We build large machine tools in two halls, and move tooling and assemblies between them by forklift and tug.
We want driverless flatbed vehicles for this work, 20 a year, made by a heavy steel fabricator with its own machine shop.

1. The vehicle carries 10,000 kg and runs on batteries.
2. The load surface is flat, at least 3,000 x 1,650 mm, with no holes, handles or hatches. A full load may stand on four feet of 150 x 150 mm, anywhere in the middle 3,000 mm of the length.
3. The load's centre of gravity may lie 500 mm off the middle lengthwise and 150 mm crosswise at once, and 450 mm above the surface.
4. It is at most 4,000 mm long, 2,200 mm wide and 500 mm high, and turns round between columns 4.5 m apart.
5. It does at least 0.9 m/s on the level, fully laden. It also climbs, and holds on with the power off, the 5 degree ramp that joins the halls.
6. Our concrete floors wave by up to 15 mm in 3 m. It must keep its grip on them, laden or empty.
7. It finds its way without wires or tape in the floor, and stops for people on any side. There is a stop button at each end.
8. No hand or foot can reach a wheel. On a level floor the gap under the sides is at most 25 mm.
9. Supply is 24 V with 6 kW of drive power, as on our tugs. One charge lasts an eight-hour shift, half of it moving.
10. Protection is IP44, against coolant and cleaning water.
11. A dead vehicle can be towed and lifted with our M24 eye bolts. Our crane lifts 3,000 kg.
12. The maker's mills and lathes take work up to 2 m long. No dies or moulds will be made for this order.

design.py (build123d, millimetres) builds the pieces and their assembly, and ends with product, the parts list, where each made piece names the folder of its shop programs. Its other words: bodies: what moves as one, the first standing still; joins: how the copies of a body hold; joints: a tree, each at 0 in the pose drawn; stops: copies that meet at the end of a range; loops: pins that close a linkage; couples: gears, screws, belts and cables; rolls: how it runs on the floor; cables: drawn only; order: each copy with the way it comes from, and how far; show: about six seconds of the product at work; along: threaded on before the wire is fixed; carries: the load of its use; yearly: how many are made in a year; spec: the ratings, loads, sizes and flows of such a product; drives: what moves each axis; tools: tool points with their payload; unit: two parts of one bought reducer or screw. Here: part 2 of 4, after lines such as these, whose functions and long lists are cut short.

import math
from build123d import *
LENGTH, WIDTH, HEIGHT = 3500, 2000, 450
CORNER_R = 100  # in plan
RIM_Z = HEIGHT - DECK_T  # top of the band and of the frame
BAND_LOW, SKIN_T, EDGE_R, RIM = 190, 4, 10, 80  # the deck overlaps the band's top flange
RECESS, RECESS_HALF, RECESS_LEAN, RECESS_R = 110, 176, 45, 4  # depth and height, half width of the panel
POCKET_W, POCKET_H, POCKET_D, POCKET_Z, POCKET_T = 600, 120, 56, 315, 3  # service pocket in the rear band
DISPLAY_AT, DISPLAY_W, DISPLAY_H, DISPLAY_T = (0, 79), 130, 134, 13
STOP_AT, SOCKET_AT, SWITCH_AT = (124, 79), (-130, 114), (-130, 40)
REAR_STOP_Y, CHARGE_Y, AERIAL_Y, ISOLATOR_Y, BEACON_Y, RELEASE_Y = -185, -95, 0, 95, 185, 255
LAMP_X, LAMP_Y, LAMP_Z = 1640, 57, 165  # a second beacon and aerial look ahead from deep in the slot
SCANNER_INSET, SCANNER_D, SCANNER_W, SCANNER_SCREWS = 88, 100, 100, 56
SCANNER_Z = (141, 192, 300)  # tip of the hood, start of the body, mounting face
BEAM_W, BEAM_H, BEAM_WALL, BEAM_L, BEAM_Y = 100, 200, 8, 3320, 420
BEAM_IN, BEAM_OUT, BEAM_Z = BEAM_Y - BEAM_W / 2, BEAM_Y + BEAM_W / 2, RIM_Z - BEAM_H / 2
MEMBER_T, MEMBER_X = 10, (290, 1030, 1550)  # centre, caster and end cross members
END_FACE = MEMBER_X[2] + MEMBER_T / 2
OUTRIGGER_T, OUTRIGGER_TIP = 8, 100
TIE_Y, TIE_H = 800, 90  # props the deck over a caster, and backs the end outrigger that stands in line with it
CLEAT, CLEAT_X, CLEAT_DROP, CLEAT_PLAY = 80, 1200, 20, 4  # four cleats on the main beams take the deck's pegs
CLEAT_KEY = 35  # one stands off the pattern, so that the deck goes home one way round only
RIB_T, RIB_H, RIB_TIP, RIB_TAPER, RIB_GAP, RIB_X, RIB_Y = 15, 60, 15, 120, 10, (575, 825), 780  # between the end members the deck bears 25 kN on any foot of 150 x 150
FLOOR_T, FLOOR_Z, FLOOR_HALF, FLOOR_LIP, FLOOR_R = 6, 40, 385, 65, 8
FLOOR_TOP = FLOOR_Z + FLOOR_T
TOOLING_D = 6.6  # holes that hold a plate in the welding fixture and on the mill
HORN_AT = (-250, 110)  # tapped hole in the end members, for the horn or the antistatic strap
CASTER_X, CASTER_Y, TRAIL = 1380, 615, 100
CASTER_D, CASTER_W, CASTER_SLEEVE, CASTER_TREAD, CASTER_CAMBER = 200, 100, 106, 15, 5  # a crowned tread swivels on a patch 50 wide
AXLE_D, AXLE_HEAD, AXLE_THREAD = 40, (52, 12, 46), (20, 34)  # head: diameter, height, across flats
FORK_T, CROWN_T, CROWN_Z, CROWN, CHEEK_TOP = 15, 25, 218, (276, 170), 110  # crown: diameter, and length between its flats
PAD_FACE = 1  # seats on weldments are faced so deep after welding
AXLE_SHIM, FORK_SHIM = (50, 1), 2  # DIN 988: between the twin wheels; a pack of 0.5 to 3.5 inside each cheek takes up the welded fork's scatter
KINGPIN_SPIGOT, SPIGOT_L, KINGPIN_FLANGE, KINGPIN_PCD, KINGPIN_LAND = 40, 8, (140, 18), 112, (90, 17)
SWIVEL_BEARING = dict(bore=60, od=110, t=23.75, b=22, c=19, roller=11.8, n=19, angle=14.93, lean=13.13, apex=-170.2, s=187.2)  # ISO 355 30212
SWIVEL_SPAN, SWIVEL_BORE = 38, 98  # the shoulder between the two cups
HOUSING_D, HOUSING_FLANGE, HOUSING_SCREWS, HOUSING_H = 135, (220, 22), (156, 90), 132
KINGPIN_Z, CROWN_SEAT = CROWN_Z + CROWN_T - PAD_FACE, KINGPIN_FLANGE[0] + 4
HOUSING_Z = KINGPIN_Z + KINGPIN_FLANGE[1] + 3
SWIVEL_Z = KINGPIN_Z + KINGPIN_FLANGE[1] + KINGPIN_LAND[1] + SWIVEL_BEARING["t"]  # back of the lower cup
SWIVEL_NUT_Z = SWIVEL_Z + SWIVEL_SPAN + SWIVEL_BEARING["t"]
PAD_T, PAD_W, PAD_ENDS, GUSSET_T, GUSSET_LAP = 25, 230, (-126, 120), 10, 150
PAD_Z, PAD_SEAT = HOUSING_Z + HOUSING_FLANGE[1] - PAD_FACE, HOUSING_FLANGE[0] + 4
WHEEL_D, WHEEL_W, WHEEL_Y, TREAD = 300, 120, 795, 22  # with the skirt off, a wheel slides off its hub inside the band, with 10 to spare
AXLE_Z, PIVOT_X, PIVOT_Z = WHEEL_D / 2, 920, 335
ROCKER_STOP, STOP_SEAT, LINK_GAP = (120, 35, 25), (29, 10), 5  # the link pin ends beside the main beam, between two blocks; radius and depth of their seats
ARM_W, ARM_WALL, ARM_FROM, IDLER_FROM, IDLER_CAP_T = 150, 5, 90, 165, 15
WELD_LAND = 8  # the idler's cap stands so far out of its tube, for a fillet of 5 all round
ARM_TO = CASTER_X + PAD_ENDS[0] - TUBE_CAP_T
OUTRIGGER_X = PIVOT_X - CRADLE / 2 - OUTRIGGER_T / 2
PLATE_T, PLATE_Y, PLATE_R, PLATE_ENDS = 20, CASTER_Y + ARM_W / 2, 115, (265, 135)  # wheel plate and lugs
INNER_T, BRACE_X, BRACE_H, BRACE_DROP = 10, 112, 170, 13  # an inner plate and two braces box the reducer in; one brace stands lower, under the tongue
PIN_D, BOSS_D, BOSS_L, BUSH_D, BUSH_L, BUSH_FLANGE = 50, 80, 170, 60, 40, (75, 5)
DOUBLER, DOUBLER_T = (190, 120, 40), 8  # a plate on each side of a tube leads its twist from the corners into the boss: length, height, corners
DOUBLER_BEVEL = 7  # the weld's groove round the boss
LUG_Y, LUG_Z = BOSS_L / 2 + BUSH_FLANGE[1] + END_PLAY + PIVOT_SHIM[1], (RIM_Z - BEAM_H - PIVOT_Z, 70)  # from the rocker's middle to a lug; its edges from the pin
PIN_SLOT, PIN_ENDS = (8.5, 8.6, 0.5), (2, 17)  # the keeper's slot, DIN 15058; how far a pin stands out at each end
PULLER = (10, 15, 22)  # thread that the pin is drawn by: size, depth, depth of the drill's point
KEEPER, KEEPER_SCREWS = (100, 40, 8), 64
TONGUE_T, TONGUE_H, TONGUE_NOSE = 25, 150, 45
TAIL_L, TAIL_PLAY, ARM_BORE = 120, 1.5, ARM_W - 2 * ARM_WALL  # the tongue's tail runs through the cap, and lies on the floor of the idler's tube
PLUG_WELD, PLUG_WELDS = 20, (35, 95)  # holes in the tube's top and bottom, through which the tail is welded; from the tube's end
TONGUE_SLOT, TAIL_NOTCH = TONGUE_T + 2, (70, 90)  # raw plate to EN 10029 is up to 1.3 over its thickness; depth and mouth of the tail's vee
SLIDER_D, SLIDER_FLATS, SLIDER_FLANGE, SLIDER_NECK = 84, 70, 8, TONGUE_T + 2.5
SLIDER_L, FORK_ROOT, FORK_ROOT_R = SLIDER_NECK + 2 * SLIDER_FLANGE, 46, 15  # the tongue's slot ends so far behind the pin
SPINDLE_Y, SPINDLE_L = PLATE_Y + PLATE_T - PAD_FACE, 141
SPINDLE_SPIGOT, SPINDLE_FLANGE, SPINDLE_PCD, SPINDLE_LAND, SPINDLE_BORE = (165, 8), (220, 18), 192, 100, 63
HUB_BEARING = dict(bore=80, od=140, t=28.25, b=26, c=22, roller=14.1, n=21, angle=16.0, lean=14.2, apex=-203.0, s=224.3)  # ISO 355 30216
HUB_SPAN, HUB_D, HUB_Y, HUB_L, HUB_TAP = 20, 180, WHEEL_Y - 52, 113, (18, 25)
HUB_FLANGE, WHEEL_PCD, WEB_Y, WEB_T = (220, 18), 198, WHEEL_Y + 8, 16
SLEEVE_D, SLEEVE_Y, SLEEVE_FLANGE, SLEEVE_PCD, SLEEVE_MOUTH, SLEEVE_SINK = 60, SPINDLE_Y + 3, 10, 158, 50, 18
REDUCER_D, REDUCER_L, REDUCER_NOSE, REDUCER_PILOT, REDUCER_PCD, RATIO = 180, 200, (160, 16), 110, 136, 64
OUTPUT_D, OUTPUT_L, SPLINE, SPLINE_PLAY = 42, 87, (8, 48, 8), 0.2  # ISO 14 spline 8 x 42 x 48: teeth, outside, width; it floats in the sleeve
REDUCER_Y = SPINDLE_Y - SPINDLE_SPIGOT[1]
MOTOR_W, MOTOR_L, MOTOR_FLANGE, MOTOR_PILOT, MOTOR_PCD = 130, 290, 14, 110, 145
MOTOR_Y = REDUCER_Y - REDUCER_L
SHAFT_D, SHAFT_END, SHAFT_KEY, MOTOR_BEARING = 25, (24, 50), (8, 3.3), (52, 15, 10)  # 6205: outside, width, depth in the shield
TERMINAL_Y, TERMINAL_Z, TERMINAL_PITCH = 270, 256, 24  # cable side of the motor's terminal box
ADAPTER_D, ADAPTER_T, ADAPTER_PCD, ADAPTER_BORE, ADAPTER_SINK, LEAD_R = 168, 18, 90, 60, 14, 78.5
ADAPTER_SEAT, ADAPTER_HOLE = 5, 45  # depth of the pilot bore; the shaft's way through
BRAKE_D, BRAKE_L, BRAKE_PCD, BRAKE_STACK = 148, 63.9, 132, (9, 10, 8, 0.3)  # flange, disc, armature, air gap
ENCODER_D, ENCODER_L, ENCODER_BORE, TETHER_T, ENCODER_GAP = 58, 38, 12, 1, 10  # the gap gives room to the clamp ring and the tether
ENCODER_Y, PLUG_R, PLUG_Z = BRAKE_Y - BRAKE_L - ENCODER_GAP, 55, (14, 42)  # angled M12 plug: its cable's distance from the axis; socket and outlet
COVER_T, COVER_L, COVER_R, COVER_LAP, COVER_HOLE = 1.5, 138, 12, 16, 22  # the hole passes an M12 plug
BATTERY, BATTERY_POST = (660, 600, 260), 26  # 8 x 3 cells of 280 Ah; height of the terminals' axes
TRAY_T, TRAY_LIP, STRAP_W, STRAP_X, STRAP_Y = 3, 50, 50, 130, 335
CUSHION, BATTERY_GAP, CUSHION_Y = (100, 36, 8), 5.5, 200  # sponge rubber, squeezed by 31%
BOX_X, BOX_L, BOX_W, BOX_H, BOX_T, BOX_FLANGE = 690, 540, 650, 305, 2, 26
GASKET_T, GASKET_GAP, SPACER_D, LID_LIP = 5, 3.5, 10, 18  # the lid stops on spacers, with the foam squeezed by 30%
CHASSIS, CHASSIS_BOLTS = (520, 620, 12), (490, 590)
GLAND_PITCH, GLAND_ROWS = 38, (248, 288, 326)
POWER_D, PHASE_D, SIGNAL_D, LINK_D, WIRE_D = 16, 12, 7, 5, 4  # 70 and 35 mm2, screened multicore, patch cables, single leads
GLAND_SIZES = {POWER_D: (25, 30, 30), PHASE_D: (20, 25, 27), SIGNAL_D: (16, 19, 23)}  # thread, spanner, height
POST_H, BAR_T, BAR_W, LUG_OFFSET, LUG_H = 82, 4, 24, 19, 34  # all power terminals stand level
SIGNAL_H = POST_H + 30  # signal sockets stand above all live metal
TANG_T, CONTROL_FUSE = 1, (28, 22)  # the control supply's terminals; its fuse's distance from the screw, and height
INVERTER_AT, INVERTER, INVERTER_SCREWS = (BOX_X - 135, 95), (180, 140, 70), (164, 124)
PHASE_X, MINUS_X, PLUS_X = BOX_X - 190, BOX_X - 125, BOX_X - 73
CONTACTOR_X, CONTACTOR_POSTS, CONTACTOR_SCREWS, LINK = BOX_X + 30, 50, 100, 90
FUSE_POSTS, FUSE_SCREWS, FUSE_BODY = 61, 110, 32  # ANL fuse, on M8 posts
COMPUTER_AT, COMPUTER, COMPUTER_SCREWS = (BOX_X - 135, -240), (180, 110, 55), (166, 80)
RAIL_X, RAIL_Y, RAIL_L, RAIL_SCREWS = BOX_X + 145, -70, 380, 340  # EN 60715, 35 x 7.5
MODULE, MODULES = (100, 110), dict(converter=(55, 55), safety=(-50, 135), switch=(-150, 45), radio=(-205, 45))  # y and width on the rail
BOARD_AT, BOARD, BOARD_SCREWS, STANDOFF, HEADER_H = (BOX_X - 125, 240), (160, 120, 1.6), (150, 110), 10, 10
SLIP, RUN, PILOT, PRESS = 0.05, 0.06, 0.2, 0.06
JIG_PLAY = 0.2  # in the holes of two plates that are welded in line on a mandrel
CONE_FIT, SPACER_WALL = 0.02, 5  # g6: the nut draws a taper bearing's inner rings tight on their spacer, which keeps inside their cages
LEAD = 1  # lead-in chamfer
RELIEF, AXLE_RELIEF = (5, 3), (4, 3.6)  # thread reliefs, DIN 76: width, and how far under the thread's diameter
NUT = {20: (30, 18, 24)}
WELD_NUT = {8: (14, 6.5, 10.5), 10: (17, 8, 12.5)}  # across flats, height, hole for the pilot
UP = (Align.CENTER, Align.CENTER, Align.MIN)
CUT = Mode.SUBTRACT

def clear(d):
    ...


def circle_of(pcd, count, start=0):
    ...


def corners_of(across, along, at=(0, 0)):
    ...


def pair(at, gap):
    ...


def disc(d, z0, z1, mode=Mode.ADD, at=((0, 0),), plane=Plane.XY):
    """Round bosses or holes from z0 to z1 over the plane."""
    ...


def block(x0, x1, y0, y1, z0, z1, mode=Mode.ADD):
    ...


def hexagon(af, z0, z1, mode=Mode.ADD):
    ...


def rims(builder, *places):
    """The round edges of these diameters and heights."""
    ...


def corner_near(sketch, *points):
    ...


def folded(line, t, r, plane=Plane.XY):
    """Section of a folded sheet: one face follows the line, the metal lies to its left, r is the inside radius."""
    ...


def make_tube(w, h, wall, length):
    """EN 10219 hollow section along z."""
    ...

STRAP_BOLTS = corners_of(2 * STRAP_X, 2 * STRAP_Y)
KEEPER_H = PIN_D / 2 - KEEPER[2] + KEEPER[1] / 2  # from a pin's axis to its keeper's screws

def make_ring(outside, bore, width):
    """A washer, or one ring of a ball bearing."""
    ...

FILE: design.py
def make_countersunk_screw(d, length):
    """ISO 10642."""
    with BuildPart() as screw:
        disc(d, -length, 0)
        with Locations((0, 0, -0.62 * d)):
            Cone(d / 2, 1.12 * d, 0.62 * d, align=UP)
        hexagon(0.62 * d, -0.44 * d, 0, CUT)
    return screw.part


def make_lock_nut(d):
    """ISO 7040."""
    af, thread, high = NUT[d]
    with BuildPart() as nut:
        hexagon(af, 0, thread)
        with Locations((0, 0, thread)):
            Cone(0.47 * af, 0.4 * af, high - thread, align=UP)
        disc(d, 0, high, CUT)
    return nut.part


def make_weld_nut(d):
    """DIN 929."""
    af, high, hole = WELD_NUT[d]
    with BuildPart() as nut:
        hexagon(af, 0, high)
        disc(hole - PILOT, -1, 0)
        disc(d, -1, high, CUT)
    return nut.part


def make_clinch_nut():
    with BuildPart() as nut:
        disc(11, 0, 4)
        disc(8.7, -0.9, 0)
        disc(6, -0.9, 4, CUT)
    return nut.part


def make_grease_nipple():
    """DIN 71412 A."""
    with BuildPart() as nipple:
        disc(6, -5.5, 0)
        hexagon(7, 0, 3)
        disc(4.8, 3, 7)
        disc(6.5, 7, 10.5)
        chamfer(rims(nipple, (6.5, 10.5)), 1.5)
        disc(2, -5.5, 10.5, CUT)
    return nipple.part


def make_o_ring(bore, cord):
    with BuildPart() as ring:
        Torus((bore + cord) / 2, cord / 2)
    return ring.part


# Casters

def flats(af, d, z0, z1):
    for side in (-1, 1):
        block(side * af / 2, side * d, -d, d, z0, z1, CUT)


NIPPLE_Z = SWIVEL_Z + SWIVEL_SPAN / 2 - HOUSING_Z
HOUSING_HOLES, PAD_TOOLING = corners_of(*HOUSING_SCREWS), corners_of(200, 200)
CROWN_TOOLING, CHEEK_TOOLING = corners_of(140, 130), [(25, 60), (60, 35), (110, 90)]


def make_swivel_housing():
    seat, barrel = SWIVEL_BEARING["od"] - PRESS, HOUSING_D - PILOT
    lower = SWIVEL_Z - HOUSING_Z
    with BuildPart() as housing:
        disc(HOUSING_FLANGE[0], 0, HOUSING_FLANGE[1])
        disc(barrel, 0, HOUSING_H)
        disc(SWIVEL_BORE, 0, HOUSING_H, CUT)
        disc(seat, 0, lower, CUT)
        disc(seat, lower + SWIVEL_SPAN, HOUSING_H, CUT)
        chamfer(rims(housing, (seat, 0), (seat, HOUSING_H), (barrel, HOUSING_H), (HOUSING_FLANGE[0], 0), HOUSING_FLANGE), LEAD)
        disc(16, 0, HOUSING_FLANGE[1], CUT, HOUSING_HOLES)
        disc(6, 0, HOUSING_D / 2, CUT, [(0, NIPPLE_Z)], Plane.YZ)
    return housing.part


KINGPIN_HOLES = circle_of(KINGPIN_PCD, 6)
KINGPIN_THREAD = (SWIVEL_NUT_Z - KINGPIN_Z - 1, SWIVEL_NUT_Z - KINGPIN_Z + 15)


def make_kingpin():
    d, land, spigot = SWIVEL_BEARING["bore"], KINGPIN_FLANGE[1] + KINGPIN_LAND[1], KINGPIN_SPIGOT - SLIP
    start, end = KINGPIN_THREAD
    with BuildPart() as pin:
        disc(spigot, -SPIGOT_L, 0)
        disc(KINGPIN_FLANGE[0], 0, KINGPIN_FLANGE[1])
        disc(KINGPIN_LAND[0], 0, land)
        disc(d - CONE_FIT, land, start - RELIEF[0])
        disc(d - RELIEF[1], land, start)
        disc(d, start, end)
        chamfer(rims(pin, (d, end), (KINGPIN_LAND[0], land)), 1.5)
        chamfer(rims(pin, (spigot, -SPIGOT_L), KINGPIN_FLANGE), LEAD)
        disc(12, 0, KINGPIN_FLANGE[1], CUT, KINGPIN_HOLES)
    return pin.part


def make_fork_crown():
    d, long = CROWN
    with BuildPart() as crown:
        with BuildSketch():
            Circle(d / 2)
            Rectangle(long, 2 * d, mode=Mode.INTERSECT)
        extrude(amount=CROWN_T)
        disc(CROWN_SEAT, CROWN_T - PAD_FACE, CROWN_T, CUT)
        disc(KINGPIN_SPIGOT, 0, CROWN_T, CUT)
        chamfer(rims(crown, (KINGPIN_SPIGOT, CROWN_T - PAD_FACE)), LEAD)
        disc(clear(12), 0, CROWN_T, CUT, KINGPIN_HOLES)
        disc(TOOLING_D, 0, CROWN_T, CUT, CROWN_TOOLING)
    return crown.part


def make_fork_cheek():
    """Drawn about the axle."""
    top = CROWN_Z - CASTER_D / 2
    rear, front = TRAIL - CHEEK_TOP / 2, TRAIL + CHEEK_TOP / 2
    foot = [(-42, 20), (-42, -42), (28, -42)]
    with BuildPart() as cheek:
        with BuildSketch() as plate:
            Polygon(*foot, (front, top - 20), (front, top), (rear, top), align=None)
            fillet(corner_near(plate, *foot), 40)
        extrude(amount=FORK_T)
        disc(AXLE_D + JIG_PLAY, 0, FORK_T, CUT)
        chamfer(rims(cheek, (AXLE_D + JIG_PLAY, FORK_T)), LEAD)
        disc(TOOLING_D, 0, FORK_T, CUT, CHEEK_TOOLING)
    return cheek.part


FORK_W = 2 * (CASTER_SLEEVE + FORK_SHIM + FORK_T) + AXLE_SHIM[1]


def make_caster_axle():
    d, shank = AXLE_D - SLIP, FORK_W - AXLE_RELIEF[0]
    end = FORK_W + AXLE_THREAD[1]
    with BuildPart() as axle:
        disc(AXLE_HEAD[0], -AXLE_HEAD[1], 0)
        disc(d, 0, shank)
        disc(AXLE_THREAD[0] - AXLE_RELIEF[1], shank, FORK_W)
        disc(AXLE_THREAD[0], FORK_W, end)
        chamfer(rims(axle, (d, shank), (AXLE_HEAD[0], -AXLE_HEAD[1])), LEAD)
        chamfer(rims(axle, (AXLE_THREAD[0], end)), 2)
        flats(AXLE_HEAD[2], AXLE_HEAD[0], -AXLE_HEAD[1], 0)
    return axle.part


def make_caster_tyre():
    r, half = CASTER_D / 2, CASTER_W / 2
    with BuildPart() as tyre:
        with BuildSketch(Plane.XZ) as section:
            with BuildLine():
                Polyline((r - CASTER_CAMBER, half), (r - CASTER_TREAD, half), (r - CASTER_TREAD, -half), (r - CASTER_CAMBER, -half))
                ThreePointArc((r - CASTER_CAMBER, -half), (r, 0), (r - CASTER_CAMBER, half))
            make_face()
            fillet(section.vertices().group_by(Axis.X)[-1], 5)
        revolve(axis=Axis.Z)
    return tyre.part


def make_caster_wheel_centre():
    """Iron centre with the outer rings of its two sealed bearings 6208."""
    rim, half = CASTER_D - 2 * CASTER_TREAD, CASTER_W / 2
    with BuildPart() as centre:
        disc(rim, -half, half)
        for side in (-1, 1):
            disc(rim - 24, *sorted((side * 9, side * half)), CUT)
        disc(100, -half, half)
        disc(68, -half, half, CUT)
        disc(70, -half + 18, half - 18)
        disc(58, -half, half, CUT)
    return centre.part


def make_caster_wheel_bearings():
    """The two bearings' inner rings and seals, and the spacer tube between them."""
    half = CASTER_W / 2
    with BuildPart() as bearings:
        disc(52, -CASTER_SLEEVE / 2, CASTER_SLEEVE / 2)
        for side in (-1, 1):
            disc(68 - RUN, *sorted((side * (half - 17.95), side * half)))
        disc(AXLE_D, -CASTER_SLEEVE / 2, CASTER_SLEEVE / 2, CUT)
    return bearings.part


# Rockers

def make_rocker_tube(start):
    with BuildPart() as tube:
        add(make_tube(ARM_W, ARM_W, ARM_WALL, ARM_TO - start))
        disc(BOSS_D, -ARM_W / 2, ARM_W / 2, CUT, [(0, PIVOT_X - start)], Plane.YZ)
    return tube.part


def make_arm_tube():
    return make_rocker_tube(ARM_FROM)


def make_idler_tube():
    with BuildPart() as tube:
        add(make_rocker_tube(IDLER_FROM))
        disc(PLUG_WELD, -ARM_W / 2, ARM_W / 2, CUT, [(0, z) for z in PLUG_WELDS], Plane.XZ)
    return tube.part


def make_idler_cap():
    """Goes on over the tongue's tail and is welded to it on both faces, and then all round to the tube."""
    with BuildPart() as cap:
        with BuildSketch():
            RectangleRounded(ARM_W + 2 * WELD_LAND, ARM_W + 2 * WELD_LAND, 2 * ARM_WALL + WELD_LAND)
            Rectangle(TONGUE_SLOT, ARM_BORE, mode=CUT)
        extrude(amount=IDLER_CAP_T)
    return cap.part


def make_pivot_boss():
    """Welded through a rocker's tube, and then reamed for both bushes in one pass."""
    with BuildPart() as boss:
        disc(BOSS_D - PILOT, 0, BOSS_L)
        disc(BUSH_D, 0, BOSS_L, CUT)
        chamfer(rims(boss, *[(d, z) for d in (BOSS_D - PILOT, BUSH_D) for z in (0, BOSS_L)]), LEAD)
    return boss.part


def make_pivot_doubler():
    """Goes on over the tacked boss. Its groove is welded full, which ties boss, plate and tube in one seam; its rim has a fillet of 4 all round."""
    with BuildPart() as doubler:
        with BuildSketch():
            RectangleRounded(*DOUBLER)
            Circle(BOSS_D / 2, mode=CUT)
        extrude(amount=DOUBLER_T)
        chamfer([rim for rim in rims(doubler, (BOSS_D, DOUBLER_T)) if rim.is_closed], DOUBLER_BEVEL)
    return doubler.part


def make_pivot_bush():
    with BuildPart() as bush:
        disc(BUSH_FLANGE[0], -BUSH_FLANGE[1], 0)
        disc(BUSH_D + PRESS, 0, BUSH_L)
        disc(PIN_D, -BUSH_FLANGE[1], BUSH_L, CUT)
        chamfer(rims(bush, (BUSH_D + PRESS, BUSH_L), (PIN_D, BUSH_L), (PIN_D, -BUSH_FLANGE[1])), LEAD)
    return bush.part


def make_caster_pad():
    """Drawn about the kingpin, with the rocker's tube toward -x."""
    with BuildPart() as pad:
        block(*PAD_ENDS, -PAD_W / 2, PAD_W / 2, 0, PAD_T)
        disc(PAD_SEAT, 0, PAD_FACE, CUT)
        disc(HOUSING_D, 0, PAD_T, CUT)
        chamfer(rims(pad, (HOUSING_D, PAD_FACE)), LEAD)
        disc(clear(16), 0, PAD_T, CUT, HOUSING_HOLES)
        disc(TOOLING_D, 0, PAD_T, CUT, PAD_TOOLING)
    return pad.part


def make_caster_gusset():
    """Laps the tube's side and stands on the pad; drawn about the kingpin, y up from the floor."""
    root, lap, toe = PAD_ENDS[0], PAD_ENDS[0] - GUSSET_LAP, PAD_ENDS[1] - 10
    low, high, pad = PIVOT_Z - ARM_W / 2 + 15, PIVOT_Z + ARM_W / 2 - 15, PAD_Z + PAD_T
    with BuildPart() as gusset:
        with BuildSketch():
            Polygon((lap, low + 30), (lap + 60, low), (root, low), (root, pad), (toe, pad), (toe, pad + 15), (root, high), (lap + 60, high), (lap, high - 30), align=None)
        extrude(amount=GUSSET_T)
    return gusset.part


SPINDLE_HOLES, SPINDLE_SEAT = circle_of(SPINDLE_PCD, 8, 22.5), SPINDLE_FLANGE[0] + 4
LINK_AT = (0, PIVOT_Z - AXLE_Z)
LINK_TAPS = pair((0, LINK_AT[1] + KEEPER_H), KEEPER_SCREWS)
PLATE_TOOLING = [(85, 140), (85, 200), (-150, 140), (-150, 210)]


def make_drive_plate(t, seat):
    """Hangs from the drive rocker's side; drawn about the axle, with the rocker toward -x."""
    lap, half = PLATE_ENDS
    low, top = LINK_AT[1] - ARM_W / 2 + 15, LINK_AT[1] + ARM_W / 2 - 15
    corners = [(-70, -PLATE_R), (70, -PLATE_R), (half, -85), (half, low + 40), (60, top + 12), (-60, top + 12), (-ARM_FROM, top), (-lap, top), (-lap, low), (-half, 40), (-half, -85)]
    with BuildPart() as plate:
        with BuildSketch() as outline:
            Polygon(*corners, align=None)
            fillet(outline.vertices(), 12)
        extrude(amount=t)
        disc(seat, 0, t, CUT)
        disc(PIN_D + JIG_PLAY, 0, t, CUT, [LINK_AT])
        chamfer(rims(plate, (PIN_D + JIG_PLAY, t)), LEAD)
        disc(TOOLING_D, 0, t, CUT, PLATE_TOOLING)
    return plate.part


def make_wheel_plate():
    with BuildPart() as plate:
        add(make_drive_plate(PLATE_T, SPINDLE_SPIGOT[0]))
        disc(SPINDLE_SEAT, PLATE_T - PAD_FACE, PLATE_T, CUT)
        chamfer(rims(plate, (SPINDLE_SPIGOT[0], PLATE_T - PAD_FACE)), LEAD)
        disc(12, 0, PLATE_T, CUT, SPINDLE_HOLES)
        disc(8, 0, PLATE_T, CUT, LINK_TAPS)
    return plate.part


def make_inner_plate():
    return make_drive_plate(INNER_T, REDUCER_D + 6)


def make_plate_brace():
    with BuildPart() as brace:
        Box(ARM_W, BRACE_H, OUTRIGGER_T, align=(Align.CENTER, Align.MAX, Align.MIN))
    return brace.part


TONGUE_TOOLING = corners_of(120, 80, (-150, 0))


def make_link_tongue(stock=0):
    """Drawn about the link pin, with the idler toward -x; stock is left in the slot for the mill."""
    shoulder, end, (deep, mouth) = IDLER_CAP_T - IDLER_FROM, -IDLER_FROM - TAIL_L, TAIL_NOTCH
    with BuildPart() as tongue:
        with BuildSketch() as plate:
            Polygon((TONGUE_NOSE, 0), (TONGUE_NOSE, TONGUE_H / 2), (shoulder, TONGUE_H / 2), (shoulder, ARM_BORE / 2),
                    (end, ARM_BORE / 2), (end, mouth / 2), (end + deep, 0), align=None)
            mirror(about=Plane.XZ)
            with Locations((shoulder, ARM_BORE / 2)):
                Rectangle(shoulder - end, TAIL_PLAY, align=Align.MAX, mode=CUT)
            fillet(corner_near(plate, (TONGUE_NOSE, TONGUE_H / 2), (TONGUE_NOSE, -TONGUE_H / 2), (end + deep, 0)), 20)
            with Locations((TONGUE_NOSE, 0)):
                RectangleRounded(2 * (TONGUE_NOSE + FORK_ROOT - stock), SLIDER_FLATS - 2 * stock, FORK_ROOT_R - stock, mode=CUT)
            chamfer(corner_near(plate, (TONGUE_NOSE, SLIDER_FLATS / 2), (TONGUE_NOSE, -SLIDER_FLATS / 2)), 3 + stock)
        extrude(amount=TONGUE_T)
        disc(TOOLING_D, 0, TONGUE_T, CUT, TONGUE_TOOLING)
    return tongue.part


def make_link_block():
    """Slides 0.4 in the tongue, which its flanges straddle; it turns on the link pin and floats along it, so that the two rockers need not be in line. Greased at fitting."""
    with BuildPart() as slider:
        disc(SLIDER_D, 0, SLIDER_L)
        disc(PIN_D, 0, SLIDER_L, CUT)
        chamfer(rims(slider, *[(d, z) for d in (SLIDER_D, PIN_D) for z in (0, SLIDER_L)]), LEAD)
        flats(SLIDER_FLATS - 2 * SLIP, SLIDER_D, SLIDER_FLANGE, SLIDER_L - SLIDER_FLANGE)
    return slider.part


PIVOT_SLOT = PIN_ENDS[0] + 2 * (LUG_Y + PLATE_T)
LINK_SLOT = PLATE_Y + PLATE_T - BEAM_OUT - LINK_GAP


def make_pin(slot):
    """Leads with z = 0; the keeper's slot begins at slot."""
    d, long = PIN_D - RUN, slot + PIN_ENDS[1]
    with BuildPart() as pin:
        disc(d, 0, long)
        chamfer(rims(pin, (d, 0), (d, long)), 1.5)
        with BuildSketch(Plane.YZ):
            with Locations((PIN_D / 2, slot + PIN_SLOT[0] / 2)):
                RectangleRounded(2 * PIN_SLOT[1], PIN_SLOT[0], PIN_SLOT[2])
        extrude(amount=PIN_D, both=True, mode=CUT)
        disc(PULLER[0], long - PULLER[1], long, CUT)
        disc(8.5, long - PULLER[2] + 2, long, CUT)
    return pin.part


def make_pivot_pin():
    return make_pin(PIVOT_SLOT)


def make_link_pin():
    return make_pin(LINK_SLOT)


def make_pin_keeper():
    with BuildPart() as keeper:
        with BuildSketch():
            RectangleRounded(*KEEPER[:2], 5)
            with GridLocations(KEEPER_SCREWS, 0, 2, 1):
                Circle(clear(8) / 2, mode=CUT)
        extrude(amount=KEEPER[2])
    return keeper.part


# Drives; z runs outward along the axle

REDUCER_HOLES, WHEEL_HOLES, SLEEVE_HOLES = circle_of(REDUCER_PCD, 8), circle_of(WHEEL_PCD, 8), circle_of(SLEEVE_PCD, 12)
MOTOR_HOLES, ADAPTER_HOLES, BRAKE_HOLES = circle_of(MOTOR_PCD, 4, 45), circle_of(ADAPTER_PCD, 4, 45), circle_of(BRAKE_PCD, 3, 90)
HUB_NUT_Y = WHEEL_Y + HUB_SPAN / 2 + HUB_BEARING["t"]
SPINDLE_THREAD = (HUB_NUT_Y - SPINDLE_Y - 1, SPINDLE_L)
COVER_ANGLES, COVER_SCREW_Z, COVER_TAP, COVER_BORE = (0, 120, 240), 10, (11, 15), ADAPTER_D + 0.6
COVER_HOLES_Z = COVER_L - COVER_T - COVER_SCREW_Z + ADAPTER_T - COVER_LAP


def keyway(d, key, z0, z1):
    block(0, d / 2 + key[1], -key[0] / 2, key[0] / 2, z0, z1, CUT)


def key_on(d, key, z0, z1):
    block(0, d / 2 + key[1] - 0.3, -key[0] / 2, key[0] / 2, z0, z1)


def spline_teeth(play, z0, z1, mode=Mode.ADD):
    count, outside, width = SPLINE
    with Locations((0, 0, z0)):
        with PolarLocations(0, count // 2, angular_range=180):
            Box(outside + play, width + play, z1 - z0, align=UP, mode=mode)


def make_spindle():
    d, spigot, back = HUB_BEARING["bore"], SPINDLE_SPIGOT[0] - PILOT, -SPINDLE_SPIGOT[1]
    land = WHEEL_Y - HUB_SPAN / 2 - HUB_BEARING["t"] - SPINDLE_Y
    start, end = SPINDLE_THREAD
    with BuildPart() as spindle:
        disc(spigot, back, 0)
        disc(SPINDLE_FLANGE[0], 0, SPINDLE_FLANGE[1])
        disc(SPINDLE_LAND, 0, land)
        disc(d - CONE_FIT, land, start - RELIEF[0])
        disc(d - RELIEF[1], land, start)
        disc(d, start, end)
        disc(SPINDLE_BORE, back, end, CUT)
        disc(REDUCER_PILOT, back, back + 6, CUT)
        chamfer(rims(spindle, (d, end), (SPINDLE_LAND, land)), 1.5)
        chamfer(rims(spindle, (spigot, back), (REDUCER_PILOT, back), SPINDLE_FLANGE, (SPINDLE_BORE, end)), LEAD)
        disc(clear(12), back, SPINDLE_FLANGE[1], CUT, SPINDLE_HOLES + REDUCER_HOLES)
    return spindle.part


def make_hub():
    seat, barrel, web = HUB_BEARING["od"] - PRESS, HUB_D - SLIP, WEB_Y - HUB_Y
    middle = WHEEL_Y - HUB_Y
    with BuildPart() as hub:
        disc(barrel, 0, HUB_L)
        disc(HUB_FLANGE[0], web - HUB_FLANGE[1], web)
        disc(HUB_BEARING["od"] - 14, 0, HUB_L, CUT)
        disc(seat, 0, middle - HUB_SPAN / 2, CUT)
        disc(seat, middle + HUB_SPAN / 2, HUB_L, CUT)
        chamfer(rims(hub, (seat, 0), (seat, HUB_L), (barrel, 0), (barrel, HUB_L), (HUB_FLANGE[0], web)), LEAD)
        disc(10, web - HUB_FLANGE[1], web, CUT, WHEEL_HOLES)
        disc(8, HUB_L - HUB_TAP[0], HUB_L, CUT, SLEEVE_HOLES)
        disc(6.8, HUB_L - HUB_TAP[1] + 2, HUB_L, CUT, SLEEVE_HOLES)
    return hub.part


SLEEVE_FACE = HUB_Y + HUB_L - SLEEVE_Y
SLEEVE_GRIP = REDUCER_Y + OUTPUT_L - SLEEVE_Y


def make_drive_sleeve():
    """Carries the reducer's torque, and nothing else, through the hollow spindle to the hub; its spline is packed with grease."""
    pilot, end = HUB_BEARING["od"] - PRESS - SLIP, SLEEVE_FACE + SLEEVE_FLANGE
    with BuildPart() as sleeve:
        disc(SLEEVE_D, 0, end)
        disc(pilot, SLEEVE_FACE - 4, SLEEVE_FACE)
        disc(HUB_D - 1, SLEEVE_FACE, end)
        disc(OUTPUT_D + SPLINE_PLAY, 0, end, CUT)
        disc(SLEEVE_MOUTH, SLEEVE_GRIP, end, CUT)
        chamfer(rims(sleeve, (SLEEVE_D, 0), (OUTPUT_D + SPLINE_PLAY, 0), (pilot, SLEEVE_FACE - 4), (SLEEVE_MOUTH, end)), LEAD)
        chamfer(rims(sleeve, (HUB_D - 1, end)), LEAD / 2)
        spline_teeth(SPLINE_PLAY, 0, SLEEVE_GRIP, CUT)
        with Locations(*[(x, y, end) for x, y in SLEEVE_HOLES]):  # sunk, so that the wheel comes off in the room inside the band
            CounterSinkHole(clear(8) / 2, SLEEVE_SINK / 2, SLEEVE_FLANGE, 90)
    return sleeve.part


def make_drive_tyre():
    with BuildPart() as tyre:
        disc(WHEEL_D, -WHEEL_W / 2, WHEEL_W / 2)
        fillet(rims(tyre, (WHEEL_D, -WHEEL_W / 2), (WHEEL_D, WHEEL_W / 2)), 5)
        disc(WHEEL_D - 2 * TREAD, -WHEEL_W / 2, WHEEL_W / 2, CUT)
    return tyre.part


def make_wheel_centre():
    rim, half, web = WHEEL_D - 2 * TREAD, WHEEL_W / 2, WEB_Y - WHEEL_Y
    with BuildPart() as centre:
        disc(rim, -half, half)
        disc(rim - 28, -half, web, CUT)
        disc(rim - 28, web + WEB_T, half, CUT)
        disc(HUB_D, -half, half, CUT)
        disc(clear(10), -half, half, CUT, WHEEL_HOLES)
    return centre.part


def make_reducer_case():
    """Mounting face at z = 0."""
    with BuildPart() as case:
        disc(REDUCER_D, -REDUCER_L, -REDUCER_NOSE[1])
        disc(REDUCER_NOSE[0], -REDUCER_NOSE[1], 0)
        disc(REDUCER_PILOT - SLIP, 0, 5)
        chamfer(rims(case, (REDUCER_NOSE[0], 0), (REDUCER_D, -REDUCER_NOSE[1]), (REDUCER_D, -REDUCER_L)), LEAD)
        disc(50, -REDUCER_L, 5, CUT)
        disc(148, -130, -45, CUT)  # the ring gear
        disc(80, -REDUCER_L, -130, CUT)
        disc(MOTOR_PILOT, -REDUCER_L, 5 - REDUCER_L, CUT)
        add(Pos(0, 0, -REDUCER_L) * make_ring(122, 114, 2.3), mode=CUT)  # O-ring groove
        disc(12, -24, 0, CUT, REDUCER_HOLES)
        disc(8, -REDUCER_L, 20 - REDUCER_L, CUT, MOTOR_HOLES)
    return case.part


def make_reducer_output():
    """Output shaft, carrier and planets."""
    with BuildPart() as output:
        disc(OUTPUT_D, 0, OUTPUT_L)
        chamfer(rims(output, (OUTPUT_D, OUTPUT_L)), LEAD)
        spline_teeth(0, 14, OUTPUT_L - 3)
        disc(50 - RUN, -46, 8)
        disc(58, 5.05, 8)
        disc(138, -62, -45.05)
        disc(58, -96, -62, at=circle_of(88, 3))
        disc(128, -102, -96)
        disc(28, -102, -62, CUT)
    return output.part


def make_reducer_input():
    """Keyed hub and sun shaft."""
    with BuildPart() as sun:
        disc(56, 6 - REDUCER_L, -132)
        disc(28 - RUN, -132, -63)
        disc(SHAFT_END[0], -REDUCER_L, SHAFT_END[1] - REDUCER_L, CUT)
        keyway(SHAFT_END[0], SHAFT_KEY, -REDUCER_L, SHAFT_END[1] - REDUCER_L)
    return sun.part


MOTOR_ROOM = (112, -MOTOR_L + 25, -25)  # bore, from, to
MOTOR_SEATS = (MOTOR_ROOM[2], MOTOR_ROOM[1] - MOTOR_BEARING[1])
TERMINALS = [k * TERMINAL_PITCH for k in (-2, -1, 0, 1)]  # brake cable, U, V, W

def make_motor_housing():
    """Flange face at z = 0; the terminal box is at -y, which is up."""
    face = TERMINAL_Y - MOTOR_Y
    with BuildPart() as housing:
        with BuildSketch() as body:
            Rectangle(MOTOR_W, MOTOR_W)
            chamfer(body.vertices(), 40)
        extrude(amount=-MOTOR_L)
        with BuildSketch():
            RectangleRounded(MOTOR_W, MOTOR_W, 10)
        extrude(amount=-MOTOR_FLANGE)
        disc(MOTOR_PILOT - SLIP, 0, 4)
        disc(ADAPTER_BORE - SLIP, -MOTOR_L - 3, -MOTOR_L)
        block(-62, 62, -MOTOR_W / 2, -MOTOR_W / 2 - 62, face, face + 70)
        disc(20, face - 12, face, at=[(x, AXLE_Z - TERMINAL_Z) for x in TERMINALS])  # glands
        disc(*MOTOR_ROOM, CUT)
        disc(MOTOR_BEARING[0], MOTOR_SEATS[1], MOTOR_SEATS[0] + MOTOR_BEARING[1], CUT)
        disc(36, -MOTOR_L - 3, 4, CUT)
        disc(clear(8), -MOTOR_FLANGE, 0, CUT, MOTOR_HOLES)
        disc(6, -MOTOR_L, 14 - MOTOR_L, CUT, ADAPTER_HOLES)
    return housing.part


def make_motor_stator():
    with BuildPart() as stator:
        disc(MOTOR_ROOM[0], MOTOR_ROOM[1] + 25, MOTOR_ROOM[2] - 25)
        disc(MOTOR_ROOM[0] - 10, MOTOR_ROOM[1] + 5, MOTOR_ROOM[2] - 5)  # end windings
        fillet(rims(stator, (MOTOR_ROOM[0] - 10, MOTOR_ROOM[1] + 5), (MOTOR_ROOM[0] - 10, MOTOR_ROOM[2] - 5)), 6)
        disc(70, MOTOR_ROOM[1], MOTOR_ROOM[2], CUT)
    return stator.part


def make_motor_rotor():
    brake = -MOTOR_L - ADAPTER_T
    with BuildPart() as rotor:
        disc(SHAFT_END[0], 0, SHAFT_END[1])
        disc(SHAFT_D + 0.02, brake - BRAKE_L + 2, 0)
        disc(32, MOTOR_ROOM[1], MOTOR_ROOM[2])
        disc(68.6, MOTOR_ROOM[1] + 25, MOTOR_ROOM[2] - 25)  # magnets
        disc(ENCODER_BORE, brake - BRAKE_L - ENCODER_GAP - 20, brake)
        key_on(SHAFT_END[0], SHAFT_KEY, 8, SHAFT_END[1] - 3)
        key_on(SHAFT_D, SHAFT_KEY, brake - BRAKE_STACK[0] - 24, brake - BRAKE_STACK[0] - 1)
    return rotor.part


def radial(angle, z):
    """A plane whose normal points away from the axis."""
    return Plane(Rot(0, 0, angle) * Pos(0, 0, z) * Rot(0, 90, 0))


def make_brake_adapter():
    with BuildPart() as adapter:
        disc(ADAPTER_D, 0, ADAPTER_T)
        disc(ADAPTER_BORE, 0, ADAPTER_SEAT, CUT)
        disc(ADAPTER_HOLE, 0, ADAPTER_T, CUT)
        chamfer(rims(adapter, (ADAPTER_D, ADAPTER_T), (ADAPTER_BORE, 0)), LEAD)
        with Locations(*[(x, y, ADAPTER_T) for x, y in ADAPTER_HOLES]):
            CounterSinkHole(clear(6) / 2, ADAPTER_SINK / 2, counter_sink_angle=90)
        disc(6, 0, ADAPTER_T, CUT, BRAKE_HOLES)
        disc(WIRE_D + 1, 0, ADAPTER_T, CUT, [(0, -LEAD_R)])
        for angle in COVER_ANGLES:
            disc(4, ADAPTER_D / 2 - COVER_TAP[0], ADAPTER_D, CUT, plane=radial(angle, COVER_SCREW_Z))
            disc(3.3, ADAPTER_D / 2 - COVER_TAP[1] + 1, ADAPTER_D, CUT, plane=radial(angle, COVER_SCREW_Z))
    return adapter.part


def make_brake_body():
    """Flange, spacer sleeves, armature and coil body, drawn braked."""
    flange, lining, armature, gap = BRAKE_STACK
    coil = sum(BRAKE_STACK)
    with BuildPart() as body:
        disc(BRAKE_D, 0, flange)
        disc(BRAKE_D - 1, flange + lining, coil - gap)
        disc(BRAKE_D, coil, BRAKE_L)
        chamfer(rims(body, (BRAKE_D, BRAKE_L)), 1.5)
        disc(11, 0, coil, at=BRAKE_HOLES)
        block(-6, 6, -BRAKE_D / 2 + 2, -LEAD_R - 3.5, coil + 8, coil + 20)  # lead outlet
        disc(43, 0, BRAKE_L, CUT)
        disc(6.4, 0, BRAKE_L, CUT, BRAKE_HOLES)
    return body.part


def make_brake_rotor():
    flange, lining = BRAKE_STACK[:2]
    with BuildPart() as rotor:
        disc(BRAKE_PCD - 13, flange, flange + lining)
        disc(42, flange, flange + 25)
        disc(SHAFT_D, flange, flange + 25, CUT)
        keyway(SHAFT_D, SHAFT_KEY, flange, flange + 25)
    return rotor.part


def make_encoder_body():
    """Its three-armed spring tether stands on spacers, under the brake's screws."""
    with BuildPart() as body:
        with BuildSketch():
            with PolarLocations(BRAKE_PCD / 4, 3, 90):
                SlotCenterToCenter(BRAKE_PCD / 2, 14)
        extrude(amount=TETHER_T)
        disc(ENCODER_D, 0, ENCODER_L)
        disc(12, 0, ENCODER_D / 2 + 10, at=[(0, PLUG_Z[0])], plane=Plane.YZ)  # M12 socket
        disc(22, 0, 28, CUT)
        disc(6.4, 0, TETHER_T, CUT, BRAKE_HOLES)
    return body.part


def make_encoder_hub():
    """Its slit clamp ring stands in the gap behind the brake, where a key reaches it."""
    ring = (-ENCODER_GAP + 2, -1)
    with BuildPart() as hub:
        disc(22 - RUN, ring[0], 27.9)
        disc(30, *ring)
        disc(ENCODER_BORE, ring[0], 22, CUT)
        block(0, 15, -0.5, 0.5, *ring, CUT)
    return hub.part


def make_encoder_plug():
    """Drawn about the encoder's axis."""
    socket, mouth = [(0, PLUG_Z[0])], ENCODER_D / 2 + 2
    with BuildPart() as plug:
        disc(15, mouth, PLUG_R, at=socket, plane=Plane.YZ)
        disc(16, PLUG_Z[0] - 9, PLUG_Z[1], at=[(PLUG_R, 0)])
        disc(12, mouth, mouth + 8, CUT, socket, Plane.YZ)
    return plug.part


def make_brake_cover():
    """Spun cup; its floor's inside is at z = 0."""
    inside, deep = COVER_BORE, COVER_L - COVER_T
    with BuildPart() as room:
        disc(inside, 0, deep)
        fillet(rims(room, (inside, 0)), COVER_R)
    with BuildPart() as cover:
        disc(inside + 2 * COVER_T, -COVER_T, deep)
        fillet(rims(cover, (inside + 2 * COVER_T, -COVER_T)), COVER_R + COVER_T)
        add(room.part, mode=CUT)
        disc(COVER_HOLE, -COVER_T, 0, CUT, [(PLUG_R, 0)])
        for angle in COVER_ANGLES:
            disc(clear(4), 0, inside, CUT, plane=radial(angle, COVER_HOLES_Z))
    return cover.part


def make_grommet():
    with BuildPart() as grommet:
        disc(COVER_HOLE + 4, -COVER_T - 2, -COVER_T)
        disc(COVER_HOLE, -COVER_T, 0)
        disc(COVER_HOLE + 4, 0, 2)
        disc(SIGNAL_D, -COVER_T - 2, 2, CUT)
    return grommet.part


# Battery

BATTERY_POSTS = dict(plus=(-1, ISOLATOR_Y), charge_plus=(-1, CHARGE_Y + 20), charge_minus=(-1, CHARGE_Y - 20), pilot=(-1, CHARGE_Y + 60),
                     minus=(1, -GLAND_PITCH / 2), interlock=(1, 2 * GLAND_PITCH), data=(1, 3.5 * GLAND_PITCH))


def make_battery():
    long, wide, high = BATTERY
    with BuildPart() as battery:
        with BuildSketch():
            RectangleRounded(long, wide, 10)
        extrude(amount=high)
        chamfer(battery.edges().group_by(Axis.Z)[-1] + battery.edges().group_by(Axis.Z)[0], 5)
        for end, y in BATTERY_POSTS.values():  # keyed sockets
            block(end * (long / 2 - 70), end * (long / 2 - 20), y - 15, y + 15, high, high + BATTERY_POST + 14)
        for y in (-wide / 2 + 30, wide / 2 - 40):  # lifting eyes
            with BuildSketch(Plane.XZ.offset(-y)):
                with Locations((0, high + 15)):
                    SlotOverall(70, 50, rotation=90)
                with Locations((0, high + 25)):
                    Circle(13, mode=CUT)
            extrude(amount=-10)
    return battery.part


def make_battery_tray():
    half = BATTERY[0] / 2 + TRAY_T + BATTERY_GAP
    with BuildPart() as tray:
        extrude(folded([(-half, TRAY_LIP), (-half, 0), (half, 0), (half, TRAY_LIP)], TRAY_T, TRAY_T, Plane.XZ), STRAP_Y + 22, both=True)
        disc(clear(10), 0, TRAY_T, CUT, STRAP_BOLTS)
    return tray.part


def make_battery_strap():
    half, foot, high = BATTERY[1] / 2 + BATTERY_GAP, STRAP_Y + 20, BATTERY[2] + BATTERY_GAP
    with BuildPart() as strap:
        extrude(folded([(-foot, 0), (-half, 0), (-half, high), (half, high), (half, 0), (foot, 0)], TRAY_T, TRAY_T, Plane.YZ), STRAP_W / 2, both=True)
        disc(clear(10), 0, TRAY_T, CUT, [(0, -STRAP_Y), (0, STRAP_Y)])
    return strap.part


def make_battery_cushion():
    with BuildPart() as cushion:
        Box(*CUSHION, align=UP)
    return cushion.part


# Electrical box

SIDE_NUTS, END_NUTS = corners_of(380, BOX_W + BOX_FLANGE + 4), corners_of(BOX_L + BOX_FLANGE + 4, 340)
# Glands: column, row, cable
REAR_GLANDS = dict(left_u=(1.5, 0, PHASE_D), left_v=(2.5, 0, PHASE_D), left_w=(3.5, 0, PHASE_D),
                   right_u=(-3.5, 0, PHASE_D), right_v=(-2.5, 0, PHASE_D), right_w=(-1.5, 0, PHASE_D),
                   plus=(0.5, 1, POWER_D), minus=(-0.5, 1, POWER_D), left_brake=(0.5, 0, SIGNAL_D), right_brake=(-0.5, 0, SIGNAL_D),
                   left_encoder=(2.5, 1, SIGNAL_D), right_encoder=(-2.5, 1, SIGNAL_D), rear_scanner=(-3.5, 1, SIGNAL_D), rear_stop=(-1.5, 1, SIGNAL_D),
                   beacon=(1.5, 1, SIGNAL_D), data=(3.5, 1, SIGNAL_D), aerial=(-1, 2, SIGNAL_D),
                   rear_data=(-3, 2, SIGNAL_D), interlock=(2, 2, SIGNAL_D), release=(3, 2, SIGNAL_D))
FRONT_GLANDS = dict(front_scanner=(3.5, 1, SIGNAL_D), front_stop=(2.5, 1, SIGNAL_D), display=(0.5, 1, SIGNAL_D),
                    key=(-2.5, 1, SIGNAL_D), socket=(-3.5, 1, SIGNAL_D), horn=(-2.5, 0, SIGNAL_D),
                    front_data=(3.5, 2, SIGNAL_D), front_beacon=(1.5, 0, SIGNAL_D), front_aerial=(-1.5, 0, SIGNAL_D))


def make_box_body():
    half, top = BOX_W / 2, BOX_H - BOX_T
    with BuildPart() as body:
        extrude(folded([(-half - BOX_FLANGE, top), (-half, top), (-half, 0), (half, 0), (half, top), (half + BOX_FLANGE, top)], BOX_T, BOX_T, Plane.YZ), BOX_L / 2, both=True)
        disc(clear(8), 0, BOX_T, CUT, corners_of(*CHASSIS_BOLTS))
        disc(8.7, top, BOX_H, CUT, SIDE_NUTS)
    return body.part


def make_box_wall(glands, end):
    """An end wall, inner face at x = 0, with its flange toward +x; end is 1 at the front and -1 at the rear."""
    with BuildPart() as wall:
        extrude(folded([(BOX_FLANGE, BOX_H), (0, BOX_H), (0, 0)], BOX_T, BOX_T, Plane.XZ), BOX_W / 2 + BOX_FLANGE, both=True)
        disc(8.7, BOX_H - BOX_T, BOX_H, CUT, [(x - BOX_L / 2, y) for x, y in END_NUTS if x > 0])
        for column, row, cable in glands.values():
            disc(GLAND_SIZES[cable][0] + 0.2, 0, BOX_T, CUT, [(end * column * GLAND_PITCH, GLAND_ROWS[row] - FLOOR_TOP)], Plane.YZ)
    return wall.part


def make_box_front_wall():
    return make_box_wall(FRONT_GLANDS, 1)


def make_box_rear_wall():
    return make_box_wall(REAR_GLANDS, -1)


def make_box_gasket():
    with BuildPart() as gasket:
        with BuildSketch():
            RectangleRounded(BOX_L + 2 * BOX_FLANGE, BOX_W + 2 * BOX_FLANGE, 5)
            RectangleRounded(BOX_L + 4 * BOX_T, BOX_W + 2 * BOX_T, 5, mode=CUT)
        extrude(amount=GASKET_T)
        disc(SPACER_D, 0, GASKET_T, CUT, SIDE_NUTS + END_NUTS)
    return gasket.part


def make_box_lid():
    long, wide = BOX_L / 2 + BOX_FLANGE + 3, BOX_W / 2 + BOX_FLANGE + 3
    with BuildPart() as lid:
        for plane, half, other in ((Plane.XZ, long, wide), (Plane.YZ, wide, long)):
            extrude(folded([(-half, BOX_T - LID_LIP), (-half, 0), (half, 0), (half, BOX_T - LID_LIP)], BOX_T, BOX_T, plane), other - BOX_T - 0.5, both=True)
        disc(clear(6), 0, BOX_T, CUT, SIDE_NUTS + END_NUTS)
    return lid.part


INVERTERS = [(INVERTER_AT[0], side * INVERTER_AT[1]) for side in (1, -1)]
CONTACTORS = [(CONTACTOR_X, 0), (CONTACTOR_X, LINK)]
FUSE_AT = (CONTACTOR_X - CONTACTOR_POSTS / 2 + FUSE_POSTS / 2, 2 * LINK)


CHASSIS_TAPS = {6: [p for at in INVERTERS for p in corners_of(*INVERTER_SCREWS, at)] + [p for at in CONTACTORS for p in pair(at, CONTACTOR_SCREWS)] + pair(FUSE_AT, FUSE_SCREWS),
                4: corners_of(*COMPUTER_SCREWS, COMPUTER_AT), 5: [(RAIL_X, RAIL_Y + side * RAIL_SCREWS / 2) for side in (-1, 1)],
                3: corners_of(*BOARD_SCREWS, BOARD_AT), 8: [(MINUS_X, 0)]}


def make_chassis_plate():
    """Carries the electrics, and leads the inverters' heat into the floor."""
    with BuildPart() as plate:
        with BuildSketch():
            RectangleRounded(*CHASSIS[:2], 10)
        extrude(amount=CHASSIS[2])
        disc(clear(8), 0, CHASSIS[2], CUT, corners_of(*CHASSIS_BOLTS))
        for d, places in CHASSIS_TAPS.items():
            disc(d, 0, CHASSIS[2], CUT, [(x - BOX_X, y) for x, y in places])
    return plate.part


def make_gland(cable):
    d, af, high = GLAND_SIZES[cable]
    with BuildPart() as gland:
        disc(d, -9, 0)
        hexagon(af, 0, 7)
        disc(af - 1, 7, high)
        fillet(rims(gland, (af - 1, high)), 3)
        disc(cable + 0.2, -9, high, CUT)
    return gland.part


def make_gland_nut(cable):
    d, af, _ = GLAND_SIZES[cable]
    with BuildPart() as nut:
        hexagon(af + 2, 0, 6)
        disc(d, 0, 6, CUT)
    return nut.part


def posts(places, high=POST_H):
    disc(20, 10, high, at=places)
    disc(8, high - 18, high, CUT, places)


INVERTER_POSTS = [(PHASE_X - INVERTER_AT[0], k * GLAND_PITCH) for k in (-1, 0, 1)] + [(MINUS_X - INVERTER_AT[0], 0), (PLUS_X - INVERTER_AT[0], 0)]
INVERTER_PORTS = {name: ((PHASE_X + MINUS_X) / 2 - INVERTER_AT[0], y, SIGNAL_H) for name, y in (("can", -50), ("safety", -19), ("encoder", 50))}
COMPUTER_PORTS = {name: (24 * k - 60, 0, COMPUTER[2] + 8) for k, name in enumerate(("data", "right", "left", "supply", "switch", "display"))}
MODULE_TOP = 7.5 + MODULE[1] + 8
MODULE_PORTS = dict(
    converter={name: (30 * k - 30, 0, MODULE_TOP) for k, name in enumerate(("minus", "plus", "out"))},
    safety={name: (24 * (k % 4) - 36, 48 - 32 * (k // 4), MODULE_TOP) for k, name in enumerate(
        ("contactor_2", "orders", "supply", "front_scanner", "contactor_1", "left", "right", "front_stop", "relays", "rear_stop", "rear_scanner", "key", "switch", "interlock", "tow"))},
    switch={name: (24 * (k % 4) - 36, 12 - 24 * (k // 4), MODULE_TOP) for k, name in enumerate(("computer", "supply", "safety", "front_data", "rear_data", "radio", "socket"))},
    radio={name: (30 * k - 30, 0, MODULE_TOP) for k, name in enumerate(("aerial", "switch", "front_aerial"))})
COIL_PORT = (0, 20, SIGNAL_H)


def sockets(ports, high=10):
    for x, y, z in ports:
        disc(14, z - high, z, at=[(x, y)])


def make_inverter():
    long, wide, high = INVERTER
    with BuildPart() as inverter:
        Box(long, wide, 10, align=UP)
        with BuildSketch():
            RectangleRounded(long - 32, wide - 4, 8)
        extrude(amount=high)
        posts(INVERTER_POSTS)
        sockets(INVERTER_PORTS.values(), SIGNAL_H - high)
        disc(clear(6), 0, 10, CUT, corners_of(*INVERTER_SCREWS))
    return inverter.part


def make_contactor():
    with BuildPart() as contactor:
        Box(CONTACTOR_SCREWS + 18, 50, 10, align=UP)
        Box(76, 56, 70, align=UP)
        posts(pair((0, 0), CONTACTOR_POSTS))
        sockets([COIL_PORT], SIGNAL_H - 70)
        disc(clear(6), 0, 10, CUT, pair((0, 0), CONTACTOR_SCREWS))
    return contactor.part


def make_fuse_holder():
    with BuildPart() as holder:
        Box(FUSE_SCREWS + 18, 40, 10, align=UP)
        Box(FUSE_POSTS + 26, 36, 60, align=UP)
        posts(pair((0, 0), FUSE_POSTS), POST_H - 2)
        disc(clear(6), 0, 10, CUT, pair((0, 0), FUSE_SCREWS))
    return holder.part


def make_main_fuse():
    with BuildPart() as fuse:
        Box(FUSE_POSTS + 22, 22, 2, align=UP)
        block(-FUSE_BODY / 2, FUSE_BODY / 2, -15, 15, -8, 10)
        disc(clear(8), 0, 2, CUT, pair((0, 0), FUSE_POSTS))
    return fuse.part


def make_insulator():
    with BuildPart() as insulator:
        hexagon(30, 0, POST_H)
        disc(8, -10, 0)
        disc(8, POST_H - 18, POST_H, CUT)
    return insulator.part


def make_busbar(*runs):
    """Copper strip from hole to hole."""
    with BuildPart() as bar:
        with BuildSketch():
            for a, b in runs:
                SlotCenterPoint(((a[0] + b[0]) / 2, (a[1] + b[1]) / 2), b, BAR_W)
        extrude(amount=BAR_T)
        disc(clear(8), 0, BAR_T, CUT, {p for run in runs for p in run})
    return bar.part


def make_link_bar():
    return make_busbar(((0, 0), (0, LINK)))


def make_minus_bar():
    return make_busbar(((0, 0), (0, INVERTER_AT[1])), ((0, 0), (0, -INVERTER_AT[1])))


def make_plus_bar():
    stem = CONTACTOR_X - CONTACTOR_POSTS / 2 - PLUS_X
    with BuildPart() as bar:
        add(make_busbar(((0, -INVERTER_AT[1]), (0, INVERTER_AT[1]))))
        with BuildSketch():
            SlotCenterPoint((stem / 2 + 1, 0), (stem, 0), BAR_W)
        extrude(amount=BAR_T)
        disc(clear(8), 0, BAR_T, CUT, [(stem, 0)])
    return bar.part


def make_cable_lug(cable, wide=20, t=BAR_T, high=LUG_H):
    with BuildPart() as lug:
        with BuildSketch():
            SlotCenterPoint((LUG_OFFSET / 2, 0), (LUG_OFFSET, 0), wide)
        extrude(amount=t)
        disc(cable + 2, 0, high, at=[(LUG_OFFSET, 0)])
        disc(8.4, 0, t, CUT)
    return lug.part


def make_control_lug():
    return make_cable_lug(LINK_D, 15, TANG_T, CONTROL_FUSE[1])


def make_control_fuse():
    """A fuse holder on a tang, screwed to the main fuse's outlet."""
    out, high = CONTROL_FUSE
    with BuildPart() as holder:
        with BuildSketch():
            SlotCenterPoint((out / 2, 0), (out, 0), 18)
        extrude(amount=TANG_T)
        block(out - 14, out + 14, -10, 10, 0, high)
        disc(8.4, 0, TANG_T, CUT)
    return holder.part


def make_computer():
    long, wide, high = COMPUTER
    with BuildPart() as computer:
        Box(long, wide, 3, align=UP)
        Box(long - 28, wide, high, align=UP)
        with Locations(*[(0, side * y, high - 8) for side in (-1, 1) for y in (20, 30, 40, 50)]):
            Box(long, 5, 8, align=UP, mode=CUT)  # fins
        sockets(COMPUTER_PORTS.values())
        disc(clear(4), 0, 3, CUT, corners_of(*COMPUTER_SCREWS))
    return computer.part


def make_din_rail():
    with BuildPart() as rail:
        extrude(folded([(-17.5, 6.5), (-13.5, 6.5), (-13.5, 0), (13.5, 0), (13.5, 6.5), (17.5, 6.5)], 1, 0.8, Plane.XZ), RAIL_L / 2, both=True)
        disc(clear(5), 0, 1, CUT, [(0, side * RAIL_SCREWS / 2) for side in (-1, 1)])
    return rail.part


def make_module(name):
    """A housing that clips on the rail."""
    half = MODULES[name][1] / 2
    with BuildPart() as module:
        block(-MODULE[0] / 2, MODULE[0] / 2, -half, half, 3, 7.5 + MODULE[1])
        block(-17.5, 17.5, -half, half, 6.5, 7.5, CUT)
        block(-16.9, 16.9, -half, half, 3, 6.5, CUT)
        sockets(MODULE_PORTS[name].values())
    return module.part


def make_interface_board():
    with BuildPart() as board:
        Box(*BOARD, align=UP)
        disc(3.2, 0, BOARD[2], CUT, corners_of(*BOARD_SCREWS))
    return board.part


def make_standoff():
    with BuildPart() as standoff:
        hexagon(5.5, 0, STANDOFF)
        disc(3, -6, 0)
        disc(3, STANDOFF - 6, STANDOFF, CUT)
    return standoff.part


def make_horn():
    with BuildPart() as horn:
        disc(8, -10, 0)
        disc(40, 0, 14)
        disc(90, 14, 42)
        fillet(rims(horn, (90, 14), (90, 42)), 8)
        disc(56, 38, 42, CUT)
        disc(14, -55, -40, at=[(0, 28)], plane=Plane.XZ)  # socket
    return horn.part


def make_antistatic_strap():
    with BuildPart() as strap:
        block(-15, 15, -HORN_AT[1], 18, 0, 3)
        disc(clear(8), 0, 3, CUT)
    return strap.part


# Places

def place(origin, x, z):
    return Location(Plane(origin, x, z))


def across(x):
    """For plates that stand across the vehicle: x to the left, y up, z forward."""
    return Location(Plane.YZ.offset(x))


def outward(y):
    """On the left drive's axle, z toward the wheel."""
    return Pos(0, y, AXLE_Z) * Rot(-90, 0, 0)


def inward(y):
    return outward(y) * Rot(0, 180, 0)


def each(places, within, piece):
    return [a * b * piece for a in places for b in within]


def spots(points, z=0):
    return [Pos(x, y, z) for x, y in points]


FLIP, UPRIGHT = Rot(180, 0, 0), Rot(90, 0, 0)
SIDES = [Rot(0, 0, 0), Rot(0, 0, 180)]  # left and right, or front and rear
CORNERS = [Pos(i * (LENGTH / 2 - CORNER_R), j * (WIDTH / 2 - CORNER_R)) * Rot(0, 0, a) for i, j, a in ((1, 1, 0), (-1, 1, 90), (-1, -1, 180), (1, -1, 270))]
NORMAL = Vector(math.sin(math.radians(RECESS_LEAN)), 0, math.cos(math.radians(RECESS_LEAN)))
PANEL = place((LENGTH / 2, 0, RIM_Z - RECESS), (0, 1, 0), NORMAL)
POCKET = place((POCKET_D - LENGTH / 2, 0, POCKET_Z), (0, -1, 0), (-1, 0, 0))
DISPLAY = PANEL * Pos(DISPLAY_AT)
STOPS = [PANEL * Pos(*STOP_AT, 1), POCKET * Pos(-REAR_STOP_Y, 0, 1)]
CHARGE, AERIAL, ISOLATOR, BEACON, RELEASE = (POCKET * Pos(-y, 0) for y in (CHARGE_Y, AERIAL_Y, ISOLATOR_Y, BEACON_Y, RELEASE_Y))
LAMP_PLATE = across(LAMP_X) * Pos(0, LAMP_Z)
FRONT_BEACON, FRONT_AERIAL = (LAMP_PLATE * Pos(y, 0) for y in (LAMP_Y, -LAMP_Y))
PANEL_NUTS = ([PANEL * Pos(*at, -SKIN_T) * FLIP for at in (STOP_AT, SWITCH_AT, SOCKET_AT)]
              + [unit * Pos(0, 0, -POCKET_T) * FLIP for unit in (POCKET * Pos(-REAR_STOP_Y, 0), AERIAL, BEACON, RELEASE, FRONT_BEACON, FRONT_AERIAL)])
SCANNERS = [side * Pos(LENGTH / 2 - SCANNER_INSET, WIDTH / 2 - SCANNER_INSET, SCANNER_Z[2]) for side in SIDES]
QUARTERS = [(side, end) for side in (1, -1) for end in (1, -1)]  # front left, rear left, front right, rear right
SIDE_OUTRIGGERS = [place((end * OUTRIGGER_X - side * OUTRIGGER_T / 2, 0, 0), (0, side, 0), (side, 0, 0)) for side, end in QUARTERS]
CRADLE_FLOORS = [Pos(end * PIVOT_X, side * CASTER_Y, RIM_Z - BEAM_H - FLOOR_T) * Rot(0, 0, 90 - 90 * side) for side, end in QUARTERS]
END_OUTRIGGERS = [side * Pos(END_FACE, y) for side in SIDES for y in (TIE_Y, -TIE_Y)]
TIES = [Pos(end * (MEMBER_X[1] + MEMBER_X[2]) / 2, side * TIE_Y, RIM_Z) for side, end in QUARTERS]
CLEATS = [Pos(end * CLEAT_X + CLEAT_KEY * (side == end == 1), side * (BEAM_IN - CLEAT / 2), RIM_Z) * Rot(0, 0, 90 + 90 * side) for side, end in QUARTERS]
ON_EDGE = Pos(0, RIB_T / 2, RIM_Z) * UPRIGHT
TAB_FACES = [(end * (x + way * MEMBER_T / 2), end * way) for end in (1, -1) for x, way in zip(MEMBER_X, (1, -1, -1))]
CASTERS = [Pos(end * CASTER_X, side * CASTER_Y) for side, end in QUARTERS]
ROCKERS = [Pos(0, side * CASTER_Y) * Rot(0, 0, 90 - 90 * end) for side, end in QUARTERS]  # x toward the caster
DRIVE_ROCKERS, IDLERS = ROCKERS[::3], ROCKERS[1:3]
PADS = [rocker * Pos(CASTER_X, 0) for rocker in ROCKERS]
PIVOTS = [place((end * PIVOT_X, side * CASTER_Y, PIVOT_Z), (-side, 0, 0), (0, side, 0)) for side, end in QUARTERS]  # y up, z outward
LINK_PINS = [place((0, side * CASTER_Y, PIVOT_Z), (-side, 0, 0), (0, side, 0)) for side in (1, -1)]
KEEPERS = ([pivot * Pos(0, KEEPER_H, LUG_Y + PLATE_T) for pivot in PIVOTS]
           + [link * Pos(0, KEEPER_H, ARM_W / 2 + PLATE_T) for link in LINK_PINS])
